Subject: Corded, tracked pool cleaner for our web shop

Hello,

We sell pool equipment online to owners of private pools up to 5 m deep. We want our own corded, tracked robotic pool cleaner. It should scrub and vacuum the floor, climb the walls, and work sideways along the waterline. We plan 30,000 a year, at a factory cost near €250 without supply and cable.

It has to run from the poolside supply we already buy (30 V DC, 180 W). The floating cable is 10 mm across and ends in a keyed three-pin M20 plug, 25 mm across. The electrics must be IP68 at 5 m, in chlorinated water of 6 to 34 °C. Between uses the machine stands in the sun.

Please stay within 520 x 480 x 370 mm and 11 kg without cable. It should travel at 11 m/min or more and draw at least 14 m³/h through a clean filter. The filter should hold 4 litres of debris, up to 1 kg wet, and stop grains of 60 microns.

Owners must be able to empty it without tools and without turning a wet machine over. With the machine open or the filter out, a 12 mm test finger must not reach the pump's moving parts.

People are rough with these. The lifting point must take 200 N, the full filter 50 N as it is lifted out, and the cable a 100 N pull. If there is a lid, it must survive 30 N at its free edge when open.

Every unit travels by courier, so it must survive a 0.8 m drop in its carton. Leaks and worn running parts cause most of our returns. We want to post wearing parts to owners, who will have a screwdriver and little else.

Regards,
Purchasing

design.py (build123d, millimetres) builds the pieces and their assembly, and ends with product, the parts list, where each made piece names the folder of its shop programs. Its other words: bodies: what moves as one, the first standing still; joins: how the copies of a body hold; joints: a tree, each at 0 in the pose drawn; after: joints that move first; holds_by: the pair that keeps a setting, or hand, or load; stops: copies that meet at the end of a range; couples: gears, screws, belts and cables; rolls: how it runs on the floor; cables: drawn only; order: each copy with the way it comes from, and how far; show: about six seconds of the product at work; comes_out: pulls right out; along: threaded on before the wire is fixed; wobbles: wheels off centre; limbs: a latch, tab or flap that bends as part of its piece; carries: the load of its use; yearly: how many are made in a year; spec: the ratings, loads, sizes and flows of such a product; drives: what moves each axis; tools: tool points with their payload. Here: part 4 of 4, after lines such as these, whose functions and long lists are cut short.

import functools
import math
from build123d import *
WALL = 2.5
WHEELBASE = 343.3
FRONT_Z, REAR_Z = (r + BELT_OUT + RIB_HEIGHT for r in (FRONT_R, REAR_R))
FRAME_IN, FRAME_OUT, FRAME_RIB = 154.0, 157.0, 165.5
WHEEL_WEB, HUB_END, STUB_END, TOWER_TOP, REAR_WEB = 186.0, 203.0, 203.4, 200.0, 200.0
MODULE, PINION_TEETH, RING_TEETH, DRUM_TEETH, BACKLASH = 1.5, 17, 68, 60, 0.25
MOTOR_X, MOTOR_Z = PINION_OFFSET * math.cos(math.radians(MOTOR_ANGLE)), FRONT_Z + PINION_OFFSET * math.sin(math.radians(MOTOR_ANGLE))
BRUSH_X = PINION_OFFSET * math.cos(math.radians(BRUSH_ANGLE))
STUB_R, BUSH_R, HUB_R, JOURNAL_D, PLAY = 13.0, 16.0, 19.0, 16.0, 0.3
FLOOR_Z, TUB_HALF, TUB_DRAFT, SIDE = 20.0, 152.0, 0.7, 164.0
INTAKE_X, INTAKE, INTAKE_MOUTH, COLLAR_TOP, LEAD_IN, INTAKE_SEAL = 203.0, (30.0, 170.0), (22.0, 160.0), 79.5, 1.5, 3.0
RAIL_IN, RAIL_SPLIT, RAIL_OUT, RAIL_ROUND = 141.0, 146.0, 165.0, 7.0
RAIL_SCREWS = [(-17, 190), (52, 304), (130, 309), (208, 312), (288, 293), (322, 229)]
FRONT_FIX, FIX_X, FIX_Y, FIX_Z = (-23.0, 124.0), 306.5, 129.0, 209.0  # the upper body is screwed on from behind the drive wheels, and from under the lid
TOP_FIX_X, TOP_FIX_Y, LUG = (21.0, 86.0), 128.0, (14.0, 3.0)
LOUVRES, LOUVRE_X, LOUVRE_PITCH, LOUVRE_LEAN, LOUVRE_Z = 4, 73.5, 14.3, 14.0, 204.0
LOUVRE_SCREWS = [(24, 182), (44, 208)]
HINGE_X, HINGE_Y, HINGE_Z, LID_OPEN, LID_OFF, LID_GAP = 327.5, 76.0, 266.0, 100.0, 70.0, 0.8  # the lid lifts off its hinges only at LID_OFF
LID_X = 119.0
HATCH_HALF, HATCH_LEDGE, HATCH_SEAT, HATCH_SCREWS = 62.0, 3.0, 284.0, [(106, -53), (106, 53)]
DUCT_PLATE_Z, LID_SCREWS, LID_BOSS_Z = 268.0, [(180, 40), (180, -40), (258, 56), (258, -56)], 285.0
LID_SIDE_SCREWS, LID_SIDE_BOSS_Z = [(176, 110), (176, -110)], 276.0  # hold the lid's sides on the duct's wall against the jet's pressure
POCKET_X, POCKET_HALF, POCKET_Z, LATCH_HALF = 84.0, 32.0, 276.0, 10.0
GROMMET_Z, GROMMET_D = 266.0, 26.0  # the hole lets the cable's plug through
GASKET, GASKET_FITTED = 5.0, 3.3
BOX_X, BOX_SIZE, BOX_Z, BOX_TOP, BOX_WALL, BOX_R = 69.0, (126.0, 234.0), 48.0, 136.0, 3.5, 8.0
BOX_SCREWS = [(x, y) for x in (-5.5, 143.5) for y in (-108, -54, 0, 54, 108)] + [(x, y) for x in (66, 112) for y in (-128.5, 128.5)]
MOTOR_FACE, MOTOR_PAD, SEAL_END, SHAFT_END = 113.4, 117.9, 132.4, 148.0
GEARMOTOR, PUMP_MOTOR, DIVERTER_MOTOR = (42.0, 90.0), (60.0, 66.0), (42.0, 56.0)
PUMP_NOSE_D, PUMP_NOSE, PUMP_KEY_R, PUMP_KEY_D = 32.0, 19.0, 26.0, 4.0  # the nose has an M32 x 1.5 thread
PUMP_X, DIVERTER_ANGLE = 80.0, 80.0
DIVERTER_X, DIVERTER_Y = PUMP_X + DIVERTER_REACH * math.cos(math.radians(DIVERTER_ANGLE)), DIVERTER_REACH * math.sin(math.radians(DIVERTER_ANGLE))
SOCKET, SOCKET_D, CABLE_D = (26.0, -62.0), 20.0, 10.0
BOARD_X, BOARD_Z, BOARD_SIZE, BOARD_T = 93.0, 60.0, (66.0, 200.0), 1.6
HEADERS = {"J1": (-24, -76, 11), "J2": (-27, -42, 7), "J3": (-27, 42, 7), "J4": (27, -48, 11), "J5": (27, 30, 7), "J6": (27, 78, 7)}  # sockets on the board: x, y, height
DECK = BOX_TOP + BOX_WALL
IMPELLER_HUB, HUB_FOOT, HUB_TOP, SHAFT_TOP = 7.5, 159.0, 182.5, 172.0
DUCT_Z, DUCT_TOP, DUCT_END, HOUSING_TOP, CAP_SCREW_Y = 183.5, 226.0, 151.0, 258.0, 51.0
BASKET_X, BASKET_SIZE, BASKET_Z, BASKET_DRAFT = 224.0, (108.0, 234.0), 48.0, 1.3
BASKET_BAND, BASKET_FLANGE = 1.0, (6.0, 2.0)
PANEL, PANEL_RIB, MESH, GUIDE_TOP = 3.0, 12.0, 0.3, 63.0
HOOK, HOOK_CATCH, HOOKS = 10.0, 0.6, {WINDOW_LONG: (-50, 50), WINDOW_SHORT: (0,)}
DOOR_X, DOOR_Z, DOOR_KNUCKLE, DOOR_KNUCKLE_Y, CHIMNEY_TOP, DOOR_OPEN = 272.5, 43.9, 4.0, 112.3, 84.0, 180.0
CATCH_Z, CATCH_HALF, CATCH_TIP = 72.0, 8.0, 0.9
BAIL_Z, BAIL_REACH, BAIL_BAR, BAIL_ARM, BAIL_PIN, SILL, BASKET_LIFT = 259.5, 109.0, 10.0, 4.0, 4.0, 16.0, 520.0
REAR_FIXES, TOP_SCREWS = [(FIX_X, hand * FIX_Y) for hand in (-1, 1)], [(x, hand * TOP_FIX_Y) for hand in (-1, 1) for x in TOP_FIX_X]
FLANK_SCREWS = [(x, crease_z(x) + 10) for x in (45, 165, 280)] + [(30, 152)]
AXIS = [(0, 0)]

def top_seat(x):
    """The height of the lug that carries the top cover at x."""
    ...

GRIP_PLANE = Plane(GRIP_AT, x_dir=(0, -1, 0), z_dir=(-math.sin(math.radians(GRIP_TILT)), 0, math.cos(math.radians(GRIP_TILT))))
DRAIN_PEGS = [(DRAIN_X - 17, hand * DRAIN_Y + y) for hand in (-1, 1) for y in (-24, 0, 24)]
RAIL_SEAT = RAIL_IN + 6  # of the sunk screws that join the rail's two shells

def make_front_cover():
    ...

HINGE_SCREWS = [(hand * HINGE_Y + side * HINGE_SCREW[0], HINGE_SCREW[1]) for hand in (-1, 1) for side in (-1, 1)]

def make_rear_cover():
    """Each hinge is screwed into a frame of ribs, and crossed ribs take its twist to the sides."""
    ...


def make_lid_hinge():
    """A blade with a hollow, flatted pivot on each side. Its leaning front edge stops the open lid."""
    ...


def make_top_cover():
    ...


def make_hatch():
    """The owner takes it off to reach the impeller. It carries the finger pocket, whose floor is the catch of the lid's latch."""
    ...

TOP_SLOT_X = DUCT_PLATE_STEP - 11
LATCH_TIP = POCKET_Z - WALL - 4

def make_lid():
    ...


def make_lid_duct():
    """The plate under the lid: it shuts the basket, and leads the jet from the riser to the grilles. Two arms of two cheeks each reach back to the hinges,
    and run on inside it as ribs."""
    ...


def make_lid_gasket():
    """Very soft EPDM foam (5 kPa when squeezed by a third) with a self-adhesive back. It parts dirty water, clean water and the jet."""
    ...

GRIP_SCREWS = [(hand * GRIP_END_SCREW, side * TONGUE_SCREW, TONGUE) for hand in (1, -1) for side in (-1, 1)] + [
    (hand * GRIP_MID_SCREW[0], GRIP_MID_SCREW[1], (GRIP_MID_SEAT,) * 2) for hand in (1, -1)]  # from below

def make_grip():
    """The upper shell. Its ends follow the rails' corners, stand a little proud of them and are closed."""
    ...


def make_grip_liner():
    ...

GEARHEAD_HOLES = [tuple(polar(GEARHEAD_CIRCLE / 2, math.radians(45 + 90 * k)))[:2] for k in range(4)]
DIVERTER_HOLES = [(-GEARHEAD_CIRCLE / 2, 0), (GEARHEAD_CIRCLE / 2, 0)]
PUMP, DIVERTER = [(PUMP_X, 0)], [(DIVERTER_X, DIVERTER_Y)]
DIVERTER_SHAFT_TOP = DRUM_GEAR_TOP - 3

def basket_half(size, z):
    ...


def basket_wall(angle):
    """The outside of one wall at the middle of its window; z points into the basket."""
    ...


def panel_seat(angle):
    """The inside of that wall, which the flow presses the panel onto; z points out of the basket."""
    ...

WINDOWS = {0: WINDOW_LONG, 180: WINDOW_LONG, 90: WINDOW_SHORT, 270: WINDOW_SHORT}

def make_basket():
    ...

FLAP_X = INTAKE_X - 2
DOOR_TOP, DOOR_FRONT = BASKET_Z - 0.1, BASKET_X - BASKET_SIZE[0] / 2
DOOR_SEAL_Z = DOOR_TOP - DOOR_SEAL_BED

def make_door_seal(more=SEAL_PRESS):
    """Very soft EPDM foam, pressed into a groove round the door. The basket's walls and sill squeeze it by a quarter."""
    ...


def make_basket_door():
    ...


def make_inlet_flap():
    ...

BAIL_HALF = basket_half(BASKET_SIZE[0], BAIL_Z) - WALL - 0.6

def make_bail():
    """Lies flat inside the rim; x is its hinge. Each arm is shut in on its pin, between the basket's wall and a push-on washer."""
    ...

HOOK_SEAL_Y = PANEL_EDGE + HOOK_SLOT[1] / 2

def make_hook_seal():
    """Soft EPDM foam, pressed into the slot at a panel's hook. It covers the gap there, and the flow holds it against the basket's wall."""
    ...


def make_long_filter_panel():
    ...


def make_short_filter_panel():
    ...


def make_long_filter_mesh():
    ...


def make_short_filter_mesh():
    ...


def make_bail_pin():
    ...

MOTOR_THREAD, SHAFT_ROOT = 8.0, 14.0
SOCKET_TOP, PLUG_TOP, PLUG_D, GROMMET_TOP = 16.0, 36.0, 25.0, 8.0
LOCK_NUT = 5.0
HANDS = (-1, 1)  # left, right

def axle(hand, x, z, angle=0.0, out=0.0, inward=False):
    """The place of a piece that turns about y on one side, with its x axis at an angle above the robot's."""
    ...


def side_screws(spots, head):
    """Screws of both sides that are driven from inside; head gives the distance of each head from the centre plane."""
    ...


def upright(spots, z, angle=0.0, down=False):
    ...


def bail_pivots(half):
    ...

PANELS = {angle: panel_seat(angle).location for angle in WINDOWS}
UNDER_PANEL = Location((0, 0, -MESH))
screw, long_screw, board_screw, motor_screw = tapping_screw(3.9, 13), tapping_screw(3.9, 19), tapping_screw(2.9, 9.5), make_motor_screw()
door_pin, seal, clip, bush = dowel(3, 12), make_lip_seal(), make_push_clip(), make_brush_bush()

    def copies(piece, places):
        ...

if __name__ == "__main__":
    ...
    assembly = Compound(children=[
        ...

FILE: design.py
        *copies(screw, side_screws(RAIL_SCREWS, RAIL_SEAT - WALL)),  # Rail screw
        *copies(screw, side_screws(FLANK_SCREWS + LOUVRE_SCREWS, RAIL_IN)),  # Flank screw
        make_front_cover(),  # Front cover-1
        make_rear_cover(),  # Rear cover-1

        *copies(long_screw, [axle(hand, *FRONT_FIX, out=RAIL_IN + 2 * WALL) for hand in HANDS] + upright(REAR_FIXES, FIX_Z + LUG[1])),  # Body screw
        make_top_cover(),  # Top cover-1
        *copies(screw, [Location((x, y, top_seat(x) - LUG[1]), (180, 0, 0)) for x, y in TOP_SCREWS]),  # Top cover screw
        make_hatch(),  # Hatch-1
        *copies(screw, upright(HATCH_SCREWS, HATCH_SEAT + WALL)),  # Hatch screw
        GRIP_PLANE.location * make_grip(),  # Grip-1
        GRIP_PLANE.location * make_grip_liner(),  # Grip liner-1
        *copies(screw, [GRIP_PLANE.location * Location((s, y, seat[0] - WALL), (180, 0, 0)) for s, y, seat in GRIP_SCREWS]),  # Grip screw
        make_lid(),  # Lid-1
        make_lid_duct(),  # Lid duct-1
        Location((0, 0, DUCT_PLATE_Z - GASKET)) * make_lid_gasket(),  # Lid gasket-1
        *copies(screw, upright(LID_SCREWS, LID_BOSS_Z - WALL, down=True) + upright(LID_SIDE_SCREWS, LID_SIDE_BOSS_Z - WALL, down=True)),  # Lid screw
        *copies(make_lid_hinge(), upright([(0, hand * HINGE_Y) for hand in HANDS], 0)),  # Lid hinge
        *copies(screw, [Plane((HINGE_X, y, z), z_dir=(-1, 0, 0)).location for y, z in HINGE_SCREWS]),  # Hinge screw
        make_basket(),  # Basket-1
        *copies(make_long_filter_panel(), [PANELS[0], PANELS[180]]),  # Long filter panel
        *copies(make_long_filter_mesh(), [PANELS[0] * UNDER_PANEL, PANELS[180] * UNDER_PANEL]),  # Long filter mesh
        *copies(make_short_filter_panel(), [PANELS[90], PANELS[270]]),  # Short filter panel
        *copies(make_short_filter_mesh(), [PANELS[90] * UNDER_PANEL, PANELS[270] * UNDER_PANEL]),  # Short filter mesh
        *copies(make_hook_seal(), [PANELS[angle] * Location((x, hand * HOOK_SEAL_Y, -PANEL)) for angle, width in WINDOWS.items() for x in HOOKS[width] for hand in HANDS]),  # Hook seal
        make_basket_door(),  # Basket door-1
        Location((0, 0, DOOR_SEAL_Z)) * make_door_seal(),  # Door seal-1
        Location((FLAP_X, 0, CHIMNEY_TOP)) * make_inlet_flap(),  # Inlet flap-1
        Location((BASKET_X, 0, BAIL_Z)) * make_bail(),  # Bail-1
        *copies(door_pin, [axle(hand, DOOR_X, DOOR_Z, out=BASKET_SIZE[1] / 2 - 12) for hand in HANDS]),  # Door pin
        *copies(make_bail_pin(), bail_pivots(basket_half(BASKET_SIZE[0], BAIL_Z + 3) + BASKET_BAND)),  # Bail pin
        *copies(clip, bail_pivots(BAIL_HALF - BAIL_ARM - PLAY)),  # Bail clip
    ])


def made(material, finish, *names, **more):
    return {name: {"folder": name.lower().replace(" ", "_"), "material": material, "finish": finish, **more} for name in names}


def a4(bought, *names, **more):
    return {name: {"bought": bought, "material": "stainless steel 316", "finish": "stainless steel", **more} for name in names}


def tapped(spots, top, depth=MOTOR_THREAD):
    return [{"male": False, "d": 4, "pitch": 0.7, "from": [x, y, top], "to": [x, y, top - depth]} for x, y in spots]


def motor_unit(name, bought, threads, shaft, grams, material="steel", finish="zinc steel"):
    return {name: {"bought": bought, "material": material, "finish": finish, "grams": grams, "threads": threads},
            name + " shaft": {"bought": bought, "material": "stainless steel 316", "finish": "stainless steel", "grams": 18, "threads": tapped(AXIS, shaft, 10)}}


def thread(male, d, start, end):
    return {"male": male, "d": d, "pitch": 1.5, "from": [0, 0, start], "to": [0, 0, end]}


def numbers(name, *which):
    return [f"{name}-{k}" for k in which]


def put(names, way=None, travel=None, **more):
    return {"put": [names] if isinstance(names, str) else names, **({"from": list(way), "travel": travel} if way else {}), **more}


def hinge(name, at, axis, on="frame", **more):
    return {"name": name, "type": "hinge", "on": on, "moves": name, "at": list(at), "axis": list(axis), **more}


def brush_half(k):
    return numbers("Brush tube", k) + numbers("Tube plug", k) + numbers("Brush", k)


UP, DOWN, FORE, AFT, ACROSS = (0, 0, 1), (0, 0, -1), (-1, 0, 0), (1, 0, 0), (0, 1, 0)
SIDES = [(1, "left", -1), (2, "right", 1)]
WHITE, GREY, PALE, BLACK, GLOSS = "#e4e4e2 plastic", "#5c6169 plastic", "#c4c4c4 plastic", "#161616 plastic", "#0b0b0c plastic"


def out(hand):
    return (0, hand, 0)


def both(name, each, first=0):
    """The copies of each side, where the left ones come first."""
    return {k: numbers(name, *range(first + (k - 1) * each + 1, first + k * each + 1)) for k in (1, 2)}


def brush_steps(k):
    hand = -1 if k % 2 else 1
    ring = [put(f"Brush ring-{k - 2}", out(hand), 25)] if k > 2 else []
    return [{"group": f"brush {k}", "steps": [put(f"Brush tube-{k}"), put(f"Tube plug-{k}", out(-hand), 20), put(f"Brush-{k}", out(hand), 160), *ring]}]


MOTOR_UNIT_STEPS = [
    {"group": "pump motor", "steps": [put(["Pump motor-1", "Pump motor shaft-1"]), put("Pump O-ring-1", UP, 45), put("Pump seal-1", UP, 40), put("Pump seal-2", UP, 35)]},
    {"group": "box cover", "steps": [
        put("Motor box cover-1"), put("Lip seal-5", UP, 15), put("Power socket-1", UP, 25), put("Socket nut-1", DOWN, 20), put("@pump motor", DOWN, 50), put("Pump nut-1", UP, 50),
        put(["Diverter gearmotor-1", "Diverter gearmotor shaft-1"], DOWN, 40), put(numbers("Sealing screw", 9, 10), UP, 50)]},
    {"group": "motor unit", "steps": [
        put("Motor box-1"), put("Control board-1", UP, 85), put(numbers("Board screw", *range(1, 7)), UP, 90), put("Desiccant bag-1", UP, 90),
        *[step for k, _, hand in SIDES for step in (
            put(f"Lip seal-{2 * k - 1}", out(hand), 20), put(f"Lip seal-{2 * k}", out(hand), 20),
            {"put": [f"Drive gearmotor-{k}", f"Drive gearmotor shaft-{k}"], "path": [[0, -hand * 39, 0], [0, 0, 75]]}, put(both("Sealing screw", 4)[k], out(hand), 25))],
        put("Box seal-1", UP, 10), put("@box cover", UP, 80), put(numbers("Box screw", *range(1, len(BOX_SCREWS) + 1)), UP, 20),
        put("Impeller-1", UP, 30), put("Diverter pinion-1", UP, 35), put(numbers("Shaft screw", 3, 4), UP, 30), put("Diverter drum-1", UP, 30),
        put(numbers("Lower float", 1, 2), UP, 45), put("Pump duct-1", UP, 90), put(numbers("Duct screw", 1, 2, 3, 4), UP, 50),
        put("Manifold-1", UP, 55), put(numbers("Duct screw", 5, 6, 7, 8), UP, 95),
        put("Pump cap-1", UP, 15), put(numbers("Pump cap screw", 1, 2), UP, 20), put(numbers("Upper float", 1, 2), UP, 40)]}]

SIDE_STEPS = [step for k, side, hand in SIDES for name in [side.capitalize()] for step in (
    {"group": f"{side} frame", "steps": [
        put(f"{name} side frame-1"), put(numbers("Brush bush", k, k + 2) + numbers("Pinion bush", k), out(hand), 20), put(f"Side cover-{k}", out(hand), 20), put(both("Side cover screw", 2)[k], out(-hand), 65)]},
    {"group": f"{side} wheel", "steps": [put(f"Drive wheel-{k}"), put(f"Wheel bush-{k}", out(-hand), 45)]},
    {"group": f"{side} rear wheel", "steps": [put(f"Rear wheel-{k}"), put(f"Rear wheel flange-{k}", out(-hand), 50)]},
    {"group": f"{side} side", "steps": [
        put(f"{name} rail liner-1"), put(f"{name} rail-1", out(hand), 15), put(both("Rail screw", len(RAIL_SCREWS))[k], out(-hand), 25),
        put(f"{name} louvre-1", out(hand), 30), put(f"{name} flank-1", out(hand), 30), put(both("Flank screw", len(FLANK_SCREWS + LOUVRE_SCREWS))[k], out(-hand), 20)]})]

GRIP_DOWN, ALONG_FLATS = tuple(-GRIP_PLANE.z_dir), tuple(Vector(FORE).rotate(Axis.Y, LID_OFF))
UPPER_BODY_STEPS = [
    {"group": "grip", "steps": [put("Grip-1"), put("Grip liner-1", GRIP_DOWN, 30), put(numbers("Grip screw", 5, 6), GRIP_DOWN, 30)]},
    {"group": "rear cover", "steps": [put("Rear cover-1"), put(numbers("Lid hinge", 1, 2), FORE, 30), put(numbers("Hinge screw", 1, 2, 3, 4), FORE, 30)]},
    {"group": "upper body", "steps": [
        put("@left side"), put("@grip", out(1), 25), put(numbers("Grip screw", 1, 2), GRIP_DOWN, 30), put("Front cover-1", out(1), 25), put("@rear cover", out(1), 25),
        put("@right side", out(1), 30), put(numbers("Grip screw", 3, 4), GRIP_DOWN, 30),
        {"put": ["Top cover-1"], "path": [[0, 0, 3.5], [38, 0, 0], [0, 0, 18], [40, 0, 0], [0, 0, 110]]}, put(numbers("Top cover screw", 1, 2, 3, 4), DOWN, 40)]}]

BASKET_STEPS = [
    # each frame is moulded onto its mesh, not laid on it
    *[{"group": f"panel {angle}", "steps": [put(f"{size} filter mesh-{k}"), put(f"{size} filter panel-{k}", tuple(-panel_seat(angle).z_dir), 10)]}
      for angle, size, k in ((0, "Long", 1), (180, "Long", 2), (90, "Short", 1), (270, "Short", 2))],
    {"group": "door", "steps": [put("Basket door-1"), put("Door seal-1", UP, 45), put("Inlet flap-1", UP, 10), put(numbers("Flap clip", 7, 8, 9, 10), UP, 10)]},
    {"group": "basket", "steps": [
        put("Basket-1"), *[{"put": [f"@panel {angle}"], "path": [list(basket_wall(angle).z_dir * 12), [0, 0, 200]]} for angle in WINDOWS],         *[{"put": numbers("Hook seal", *which), "path": [list(basket_wall(angle).z_dir * 20), [0, 0, 200]]} for angle, which in ((0, (1, 2, 3, 4)), (180, (5, 6, 7, 8)), (90, (9, 10)), (270, (11, 12)))],
        put("@door", DOWN, 55), put("Bail-1", UP, 15),
        put("Door pin-1", out(-1), 15), put("Door pin-2", out(1), 15), put("Bail pin-1", FORE, 15), put("Bail pin-2", AFT, 15),
        {"put": ["Bail clip-1"], "path": [[10, 0, 0], [0, 0, 20]]}, {"put": ["Bail clip-2"], "path": [[-10, 0, 0], [0, 0, 20]]}]}]

ORDER = [
    *MOTOR_UNIT_STEPS, *SIDE_STEPS, *UPPER_BODY_STEPS, *BASKET_STEPS, *[step for k in (1, 2, 3, 4) for step in brush_steps(k)],
    {"group": "lid", "steps": [put("Lid-1"), put("Lid duct-1", DOWN, 40), put(numbers("Lid screw", 1, 2, 3, 4, 5, 6), DOWN, 35), put("Lid gasket-1", DOWN, 25)]},
    {"group": "well", "steps": [put("Basket well-1"), put("Inlet seal-1", FORE, 10)]},
    put("Lower body-1"), put(numbers("Drain flap", 1, 2), DOWN, 10), put(numbers("Flap clip", *range(1, 7)), DOWN, 10), put("Intake seal-1", UP, 140),
    *[step for k, side, hand in SIDES for step in (put(f"@{side} frame", out(hand), 20), put(both("Frame screw", 5)[k], out(-hand), 20))],
    put("@well", UP, 210), put(numbers("Well screw", 1, 2, 3, 4), DOWN, 20),
    {"put": ["@motor unit"], "path": [[-3, 0, 2], [0, 0, 240]]}, put(numbers("Foot screw", 1, 2, 3, 4), DOWN, 30),
    *[step for k, side, hand in SIDES for step in (
        put(f"Drive pinion-{k}", out(hand), 85), put(f"Shaft screw-{k}", out(hand), 80), put(f"@brush {k}", DOWN, 90), put(f"@brush {k + 2}", DOWN, 90))],
    put("Brush pinion-1", out(-1), 85), put("Front brush rod-1", out(1), 385), put("Brush pinion-2", out(1), 85),
    *[{"put": [f"@{side} rear wheel"], "path": [[0, hand * 37, 0], [4, 0, 0], [0, hand * 50, 0]]} for _, side, hand in SIDES], put("Rear axle-1", out(-1), 425),
    *[step for k, _, hand in SIDES for step in ({"put": [f"Axle clip-{k}"], "path": [[-8, 0, 0], [0, hand * 20, 0]]}, put(f"Rear wheel cap-{k}", out(hand), 15))],
    put("Cable plug-1", UP, 140),  # it has first been passed through the top cover's hole, so that the upper body slides down the cable
    put("@upper body", UP, 180), put("Body screw-1", out(-1), 45), put("Body screw-2", out(1), 45), put(numbers("Body screw", 3, 4), UP, 140), put("Cable grommet-1", UP, 25),
    put("Hatch-1", UP, 60), put(numbers("Hatch screw", 1, 2), UP, 30),
    *[step for k, side, hand in SIDES for step in (
        {"put": [f"@{side} wheel"], "path": [[0, hand * 39, 0], [-7, 0, 0], [0, hand * 20, 0]]}, put(f"Retainer-{k}", out(hand), 15), put(f"Retainer screw-{k}", out(hand), 25),
        put(f"Track-{k}", in_place="wound"),  # it is endless and short, and is stretched over the wheels; it is moulded in its running shape, not as a round hoop
        put(f"Wheel cover-{k}", out(hand), 20))],
    put("@basket", UP, 300), put("@lid", ALONG_FLATS, 90, turn={"at": [HINGE_X, 0, HINGE_Z], "axis": list(ACROSS), "angle": LID_OFF})]


def cable(d, finish, *stations):
    return {"d": d, "finish": finish, "through": [["frame", list(at), list(way)] for at, way in stations]}


def header(name, along=0.0):
    """The top of a socket on the control board, where its lead comes in from above."""
    x, y, high = HEADERS[name]
    return (BOARD_X + x, y + along, BOARD_Z + BOARD_T + high), DOWN


def outlet_of(centre, r, z, name):
    """Where a lead leaves an upright motor's can, toward its socket."""
    way = (Vector(*header(name)[0][:2]) - Vector(*centre)).normalized()
    return tuple(Vector(*centre, z) + way * (r - 0.5)), tuple(way)


# The floating cable is drawn only as far as its grommet. The leads in the box must be long enough to lay the cover beside it; they are drawn short
CABLES = [
    cable(CABLE_D, "#2a62b8 plastic", ((*SOCKET, GROMMET_Z + GROMMET_TOP), DOWN), ((*SOCKET, DECK + 22), DOWN)),
    *[cable(d, colour + " plastic", ((SOCKET[0], SOCKET[1] + y, DECK - 15), DOWN), ((SOCKET[0] + 9, SOCKET[1] + y, DECK - 24), AFT), ((50, SOCKET[1] + y - 3, DECK - 24), (1, -0.4, 0)), header("J1", y))
      for d, colour, y in ((2.4, "red", 4), (2.4, "black", 0), (1.6, "yellow", -4))],
    *[cable(4, "black rubber", ((MOTOR_X + 19, hand * (MOTOR_FACE - GEARMOTOR[1] + 4), MOTOR_Z), (0.8, hand * 0.6, 0)), header(name)) for name, hand in (("J2", -1), ("J3", 1))],
    cable(5, "black rubber", outlet_of(PUMP[0], PUMP_MOTOR[0] / 2, 100, "J4"), header("J4")),
    cable(3, "grey plastic", outlet_of(PUMP[0], PUMP_MOTOR[0] / 2, 90, "J5"), header("J5")),
    cable(3, "black rubber", outlet_of(DIVERTER[0], DIVERTER_MOTOR[0] / 2, 90, "J6"), header("J6"))]

M4_SHANK = [{"male": True, "d": 4, "pitch": 0.7, "from": [0, 0, 0], "to": [0, 0, -10]}]
LATCH_OPEN, DOOR_LATCH_OPEN = 6, 7
LID_UP = {"lid latch": LATCH_OPEN, "lid": LID_OPEN}
LATCH_BOX = [[LID_X - 3, -LATCH_HALF - 2, LATCH_TIP - 1], [LID_X + 4, LATCH_HALF + 2, 295]]

product = {
    "name": "Robotic pool cleaner",
    "yearly": 30000,
    "pieces": {
        **made("ASA", GREY, "Lower body", "Rear cover"),
        **made("ASA", WHITE, "Left flank", "Right flank", "Front cover"),
        **made("ASA", GLOSS, "Left rail", "Right rail", "Left rail liner", "Right rail liner", "Left louvre", "Right louvre", "Top cover", "Hatch", "Lid", "Grip", "Grip liner"),
        **made("ASA", BLACK, "Side cover", "Wheel cover", "Lid duct", "Pump duct", "Manifold", "Pump cap"),
        **made("PP-GF30", BLACK, "Left side frame", "Right side frame", "Motor box", "Motor box cover", "Basket well"),
        **made("PP-GF30", "#e6dcae plastic", "Impeller"),
        **made("acetal (POM)", BLACK, "Drive wheel", "Rear wheel", "Rear wheel flange", "Retainer", "Diverter drum", "Lid hinge"),
        **made("HDPE", WHITE, "Brush bush", "Pinion bush", folder="brush_bush"),
        **made("acetal (POM)", WHITE, "Wheel bush", "Drive pinion", "Brush pinion", "Tube plug", "Diverter pinion"),
        **made("PP", BLACK, "Rear wheel cap", "Long filter panel", "Short filter panel"),
        **made("PP", PALE, "Brush tube", "Basket", "Basket door", "Bail"),
        **made("TPU", PALE, "Track", set=True),
        **made("TPE", PALE, "Brush", "Brush ring"),
        **made("rubber EPDM", "black rubber", "Drain flap", "Inlet flap"),
        **made("fabric", "white plastic", "Long filter mesh", "Short filter mesh"),
        **made("foam", "white plastic", "Upper float", "Lower float"),  # rigid, moulded from beads
        **made("foam", "black rubber", "Lid gasket", "Inlet seal", "Intake seal", "Door seal", "Hook seal"),
        **made("stainless steel 316", "stainless steel", "Front brush rod", "Rear axle"),
        **made("FR4", "green plastic", "Control board"),
        **a4("TAPPING 3.9x13", "Frame screw", "Side cover screw", "Retainer screw", "Box screw", "Foot screw", "Duct screw", "Rail screw", "Flank screw", "Top cover screw", "Grip screw", "Lid screw", "Well screw",
             "Pump cap screw", "Hatch screw", "Hinge screw"),
        **a4("TAPPING 3.9x19", "Body screw"),
        **a4("TAPPING 2.9x9.5", "Board screw"),
        **a4("pan head screw M4x10 with a nylon locking patch", "Shaft screw", grams=2, threads=M4_SHANK),
        **a4("self-sealing pan head screw M4x10 with an O-ring under its head", "Sealing screw", grams=2, threads=M4_SHANK),
        # the pins' grooves, which bite into the plastic, are not drawn
        **a4("half-length grooved pin 3 x 12, ISO 8745", "Door pin", grams=0.7),
        **a4("clevis pin with head 4 x 12, ISO 2341 A", "Bail pin", grams=1.4),
        **a4("push-on retaining washer for a 4 mm peg", "Flap clip", "Bail clip", grams=0.2, flexible=True),
        **a4("DIN6799 6", "Axle clip"),
        **motor_unit("Drive gearmotor", "brushless motor with planetary gearhead, 42 mm 30 V 20 W 25:1 with Hall encoder, 0.85 N m at 120 rpm", tapped(GEARHEAD_HOLES, 0), SHAFT_END - MOTOR_FACE, 640),
        **motor_unit("Pump motor", "brushless motor 60 mm 30 V 90 W with Hall sensors and a stainless seal nose M32 x 1.5, 0.3 N m at 2800 rpm", [thread(True, PUMP_NOSE_D, PUMP_NOSE, 0)],
                     SHAFT_TOP - BOX_TOP, 900, "stainless steel 316", "stainless steel"),
        **a4("lock nut M32 x 1.5, 36 across flats", "Pump nut", grams=12, threads=[thread(False, PUMP_NOSE_D, 0, LOCK_NUT)]),
        "Pump seal": {"bought": "pressure shaft seal 8 x 19 x 7, FKM with stainless spring, 5 bar, 3000 rpm", "material": "rubber FKM", "finish": "black rubber", "grams": 3},
        "Pump O-ring": {"bought": "O-ring 38 x 2 NBR", "material": "rubber NBR", "finish": "black rubber", "grams": 0.5},
        **motor_unit("Diverter gearmotor", "DC motor with spur gearhead, 42 mm 30 V 2 W 130:1 with encoder and suppression capacitors, 0.3 N m at 35 rpm", tapped(DIVERTER_HOLES, 0), DIVERTER_SHAFT_TOP - BOX_TOP, 190),
        "Lip seal": {"bought": "twin-lip shaft seal 8 x 19 x 7, NBR with stainless spring", "material": "rubber NBR", "finish": "black rubber", "grams": 3},
        "Box seal": {"bought": "O-ring 220 x 3 NBR", "material": "rubber NBR", "finish": "black rubber", "grams": 6},
        "Desiccant bag": {"bought": "silica gel bag 10 g", "material": "fabric", "finish": "#c9a06a plastic", "grams": 10},
        "Power socket": {"bought": "keyed IP68 panel socket M20, 3 pins, 10 A, with gasket", "material": "PBT-GF30", "finish": BLACK, "grams": 18, "threads": [thread(True, SOCKET_D, 0, -11), thread(True, SOCKET_D, 4, SOCKET_TOP)]},
        "Socket nut": {"bought": "plastic lock nut M20 x 1.5", "material": "PA6", "finish": BLACK, "grams": 2, "threads": [thread(False, SOCKET_D, 0, 5)]},
        "Cable plug": {"bought": "keyed IP68 cable plug with union nut M20, 3 pins, 10 A, on the floating cable", "material": "PBT-GF30", "finish": WHITE, "grams": 22, "threads": [thread(False, SOCKET_D, 6, SOCKET_TOP)]},
        "Cable grommet": {"bought": "two-piece snap-in strain relief bushing for 10 mm cable and a 26 mm hole", "material": "PA6", "finish": BLACK, "grams": 6},
    },
    # The rod and the axle are free to turn in both halves of their brush; each is counted with the left half
    "bodies": {
        "frame": ["Lower body-1"],
        **{name: members for k, side, _ in SIDES for name, members in {
            f"{side} wheel": [f"Drive wheel-{k}", f"Wheel bush-{k}", f"Wheel cover-{k}"],
            f"{side} pinion": [f"Drive pinion-{k}", f"Drive gearmotor shaft-{k}", f"Shaft screw-{k}"],
            f"{side} front brush": [f"Brush pinion-{k}", *brush_half(k)] + ["Front brush rod-1"] * (k == 1),
            f"{side} rear brush": [f"Rear wheel-{k}", f"Rear wheel flange-{k}", f"Rear wheel cap-{k}", f"Brush ring-{k}", *brush_half(k + 2)] + ["Rear axle-1", "Axle clip-1", "Axle clip-2"] * (k == 1)}.items()},
        "impeller": ["Impeller-1", "Pump motor shaft-1", "Shaft screw-3"],
        "diverter": ["Diverter drum-1"],
        "diverter pinion": ["Diverter pinion-1", "Diverter gearmotor shaft-1", "Shaft screw-4"],
        "lid": ["Lid-1", "Lid duct-1", "Lid gasket-1", *numbers("Lid screw", 1, 2, 3, 4, 5, 6)],
        "basket": ["Basket-1", *[f"{size} filter {part}-{k}" for size in ("Long", "Short") for part in ("panel", "mesh") for k in (1, 2)], *numbers("Bail pin", 1, 2), *numbers("Bail clip", 1, 2), *numbers("Hook seal", *range(1, 13))],
        "basket door": ["Basket door-1", "Door seal-1", "Inlet flap-1", *numbers("Flap clip", 7, 8, 9, 10), *numbers("Door pin", 1, 2)],
        "bail": ["Bail-1"],
    },
    # The bushes, tube plugs and hexagon spigots are only snug: retainers, clips and frames shut them in, and their flats carry the torque
    "joins": [
        *[join for k in (1, 2) for join in (
            [f"Drain flap-{k}", "Lower body-1", "press"], [f"Wheel bush-{k}", f"Drive wheel-{k}", "press"], [f"Wheel cover-{k}", f"Drive wheel-{k}", "snap"],
            [f"Rear wheel cap-{k}", f"Rear wheel-{k}", "snap"], [f"Brush pinion-{k}", f"Brush tube-{k}", "press"], [f"Rear wheel-{k}", f"Brush tube-{k + 2}", "press"],
            [f"Brush ring-{k}", f"Brush tube-{k + 2}", "press"], [f"Axle clip-{k}", "Rear axle-1", "snap"],
            [f"Door pin-{k}", "Basket door-1", "press"], [f"Bail pin-{k}", "Basket-1", "press"], [f"Bail clip-{k}", f"Bail pin-{k}", "press"],
            [f"Pump seal-{k}", "Pump motor-1", "press"], [f"Rear wheel flange-{k}", f"Rear wheel-{k}", "press"], [f"Upper float-{k}", "Manifold-1", "press"])],
        *[[f"Brush bush-{k + end}", f"{side.capitalize()} side frame-1", "press"] for k, side, _ in SIDES for end in (0, 2)],
        *[[f"Pinion bush-{k}", f"{side.capitalize()} side frame-1", "press"] for k, side, _ in SIDES],
        *[join for k in (1, 2, 3, 4) for join in ([f"Brush-{k}", f"Brush tube-{k}", "press"], [f"Tube plug-{k}", f"Brush tube-{k}", "press"], [f"Lip seal-{k}", "Motor box-1", "press"])],
        *[join for size in ("Long", "Short") for k in (1, 2) for join in ([f"{size} filter panel-{k}", f"{size} filter mesh-{k}", "overmould"], [f"{size} filter panel-{k}", "Basket-1", "snap"])],
        *[[f"Flap clip-{k}", "Lower body-1" if k <= len(DRAIN_PEGS) else "Basket door-1", "press"] for k in range(1, 11)],
        *[[f"Hook seal-{k}", f"{panel}-1" if first else f"{panel}-2", "press"] for panel, first, which in (
            ("Long filter panel", True, (1, 2, 3, 4)), ("Long filter panel", False, (5, 6, 7, 8)), ("Short filter panel", True, (9, 10)), ("Short filter panel", False, (11, 12))) for k in which],
        ["Lip seal-5", "Motor box cover-1", "press"], ["Inlet seal-1", "Basket well-1", "press"], ["Intake seal-1", "Lower body-1", "glue"],
        ["Lid gasket-1", "Lid duct-1", "glue"], ["Door seal-1", "Basket door-1", "press"], ["Inlet flap-1", "Basket door-1", "press"], ["Desiccant bag-1", "Motor box-1", "press"], ["Cable grommet-1", "Top cover-1", "snap"]],
    "joints": [
        *[joint for _, side, hand in SIDES for joint in (
            hinge(f"{side} wheel", (0, hand * WHEEL_WEB, FRONT_Z), ACROSS), hinge(f"{side} pinion", (MOTOR_X, hand * SHAFT_END, MOTOR_Z), ACROSS),
            hinge(f"{side} front brush", (BRUSH_X, hand * FRAME_OUT, REAR_Z), ACROSS), hinge(f"{side} rear brush", (WHEELBASE, hand * FRAME_OUT, REAR_Z), ACROSS))],
        hinge("impeller", (PUMP_X, 0, BOX_TOP), UP),
        hinge("diverter", (PUMP_X, 0, DUCT_Z), UP, range=[-90, 90]),
        hinge("diverter pinion", (DIVERTER_X, DIVERTER_Y, BOX_TOP), UP),
        hinge("lid", (HINGE_X, 0, HINGE_Z), ACROSS, range=[0, LID_OPEN], after={"lid latch": LATCH_OPEN}, holds_by="hand"),
        {"name": "basket", "type": "slide", "on": "frame", "moves": "basket", "at": [BASKET_X, 0, BASKET_Z], "axis": list(UP), "range": [0, BASKET_LIFT], "after": LID_UP, "comes_out": True, "holds_by": "hand"},
        hinge("bail", (BASKET_X, 0, BAIL_Z), AFT, "basket", range=[0, 180], after=LID_UP, holds_by="hand"),
        hinge("basket door", (DOOR_X, 0, DOOR_Z), out(-1), "basket", range=[0, DOOR_OPEN], after={**LID_UP, "basket": BASKET_LIFT, "door latch": DOOR_LATCH_OPEN}, holds_by=["Basket door-1", "Basket-1"])],
    # The drain flaps bend too, and are not listed: suction shuts them, and the water opens them when the robot is lifted out
    "limbs": [
        {"name": "lid latch", "of": "Lid-1", "box": LATCH_BOX, "at": [LID_X + 2, 0, 295], "axis": [0, -1, 0], "range": [0, LATCH_OPEN]},
        {"name": "door latch", "of": "Basket door-1", "box": [[DOOR_FRONT - 7, -CATCH_HALF - 0.5, DOOR_TOP + 0.2], [DOOR_FRONT + 2, CATCH_HALF + 0.5, CATCH_Z + 9]], "at": [DOOR_FRONT - 2, 0, DOOR_TOP], "axis": [0, -1, 0], "range": [0, DOOR_LATCH_OPEN]},
        {"name": "inlet flap", "of": "Inlet flap-1", "box": [[-6, -90, -1], [20, 90, 3]], "at": [FLAP_X - 6, 0, CHIMNEY_TOP], "axis": [0, -1, 0], "range": [0, 70]}],
    "stops": [
        {"joint": "lid", "at": LID_OPEN, "between": ["Lid duct-1", "Lid hinge-1"]}, {"joint": "basket", "at": 0, "between": ["Basket door-1", "Lower body-1"]},
        {"joint": "basket door", "at": DOOR_OPEN, "between": ["Basket door-1", "Basket-1"]},
        {"joint": "bail", "at": 0, "between": ["Bail-1", "Basket-1"]}, {"joint": "bail", "at": 180, "between": ["Bail-1", "Basket-1"]}],
    "couples": [
        *[couple for k, side, _ in SIDES for couple in (
            {"follows": f"{side} pinion", "drive": f"{side} wheel", "ratio": RING_TEETH / PINION_TEETH, "between": [f"Drive pinion-{k}", f"Drive wheel-{k}"]},
            {"follows": f"{side} front brush", "drive": f"{side} wheel", "ratio": RING_TEETH / PINION_TEETH, "between": [f"Brush pinion-{k}", f"Drive wheel-{k}"]},
            {"follows": f"{side} rear brush", "drive": f"{side} wheel", "between": [f"Rear wheel-{k}", f"Drive wheel-{k}"], "belt": f"Track-{k}"})],
        {"follows": "diverter pinion", "drive": "diverter", "ratio": -DRUM_TEETH / PINION_TEETH, "between": ["Diverter pinion-1", "Diverter drum-1"]}],
    "drives": [
        *[{"joint": f"{side} wheel", "by": [f"Drive gearmotor-{k}", f"Drive gearmotor shaft-{k}"], "rated": 3, "peak": 6, "speed": 180} for k, side, _ in SIDES],
        {"joint": "impeller", "by": ["Pump motor-1", "Pump motor shaft-1"], "rated": 0.3, "peak": 0.45, "speed": 16800},
        {"joint": "diverter", "by": ["Diverter gearmotor-1", "Diverter gearmotor shaft-1"], "rated": 0.9, "peak": 1.8, "speed": 60}],
    "tools": [{"on": "Basket door-1", "at": [BASKET_X + 20, 0, DOOR_TOP], "payload_kg": 1}],
    # Rails: 30 V, 6 A from the poolside supply, through the floating cable, the socket and fuse F1 on the control board. From it a step-down converter makes
    # 12 V, 0.3 A for the pump's gate driver; regulators make 5 V, 0.1 A for the Hall sensors and the encoder, and 3.3 V, 0.1 A for the controller and the gyroscope.
    # Left and right drive motor (1 A, 2 A peak): a three-phase driver each, sockets J2 and J3, one lead with three phases and five Hall wires.
    # Pump motor (3.6 A, 5.4 A peak): six MOSFETs and a shunt, socket J4; its Hall sensors on J5. Diverter motor (0.1 A, 0.4 A peak) and its encoder: an H-bridge, socket J6.
    # The cable's third core is the data line to the supply. There are no brakes and no stop button: the switch on the supply cuts the 30 V.
    "cables": CABLES,
    "order": ORDER,
    "rolls": {"along": list(FORE), "wheels": [wheel for k, side, _ in SIDES for wheel in ([f"{side} wheel", f"Drive wheel-{k}"], [f"{side} rear brush", f"Brush ring-{k}"])], "wobbles": True},
    "carries": [{"on": ["Basket door-1"], "newtons": 10}],
    "spec": {
        "size": [465, 430, 330], "grams": 9500,  # an estimate: 11.5 kg with 2 kg of floating cable
        "volts": 30, "watts": 180, "ip": 68, "depth_m": 5, "use": "outdoor, wet", "celsius": [6, 34], "rpm": 2800,
        "loads": [{"on": "Grip-1", "newtons": 200, "way": list(UP)}, {"on": "Bail-1", "newtons": 50, "way": list(UP)}, {"on": "Cable grommet-1", "newtons": 100, "way": list(UP)}],
        # about 16 m3/h pass through ways of 2,200 mm2 and more, and less through the 1,800 to a side jet; "bore" is only the narrowest slot of their grilles
        "flows": [{"of": "water", "in": [INTAKE_X, 0, FLOOR_Z + 5], "out": mouth, "open": {"inlet flap": 60, "diverter": turn}, "bore": 8}
                  for turn, mouth in ((0, [TOP_SLOT_X, 0, LID_BOSS_Z]), (-90, [95, 5 - DUCT_END, LOUVRE_Z]), (90, [95, DUCT_END - 5, LOUVRE_Z]))]},
    "show": [
        {"move": {"roll": 280, "impeller": -1440}, "seconds": 1.6, "steady": True},  # clockwise from above, the impeller lifts the water
        {"move": {"diverter": 90, "impeller": -2160}, "seconds": 0.7},
        {"move": {"roll": 0, "diverter": -90, "impeller": -3240}, "seconds": 1.3},
        {"move": {"lid latch": LATCH_OPEN, "diverter": 0}, "seconds": 0.3},
        {"move": {"lid": LID_OPEN}, "seconds": 0.8},
        {"move": {"bail": 90}, "seconds": 0.4},
        {"move": {"basket": 300}, "seconds": 1.1}],
}
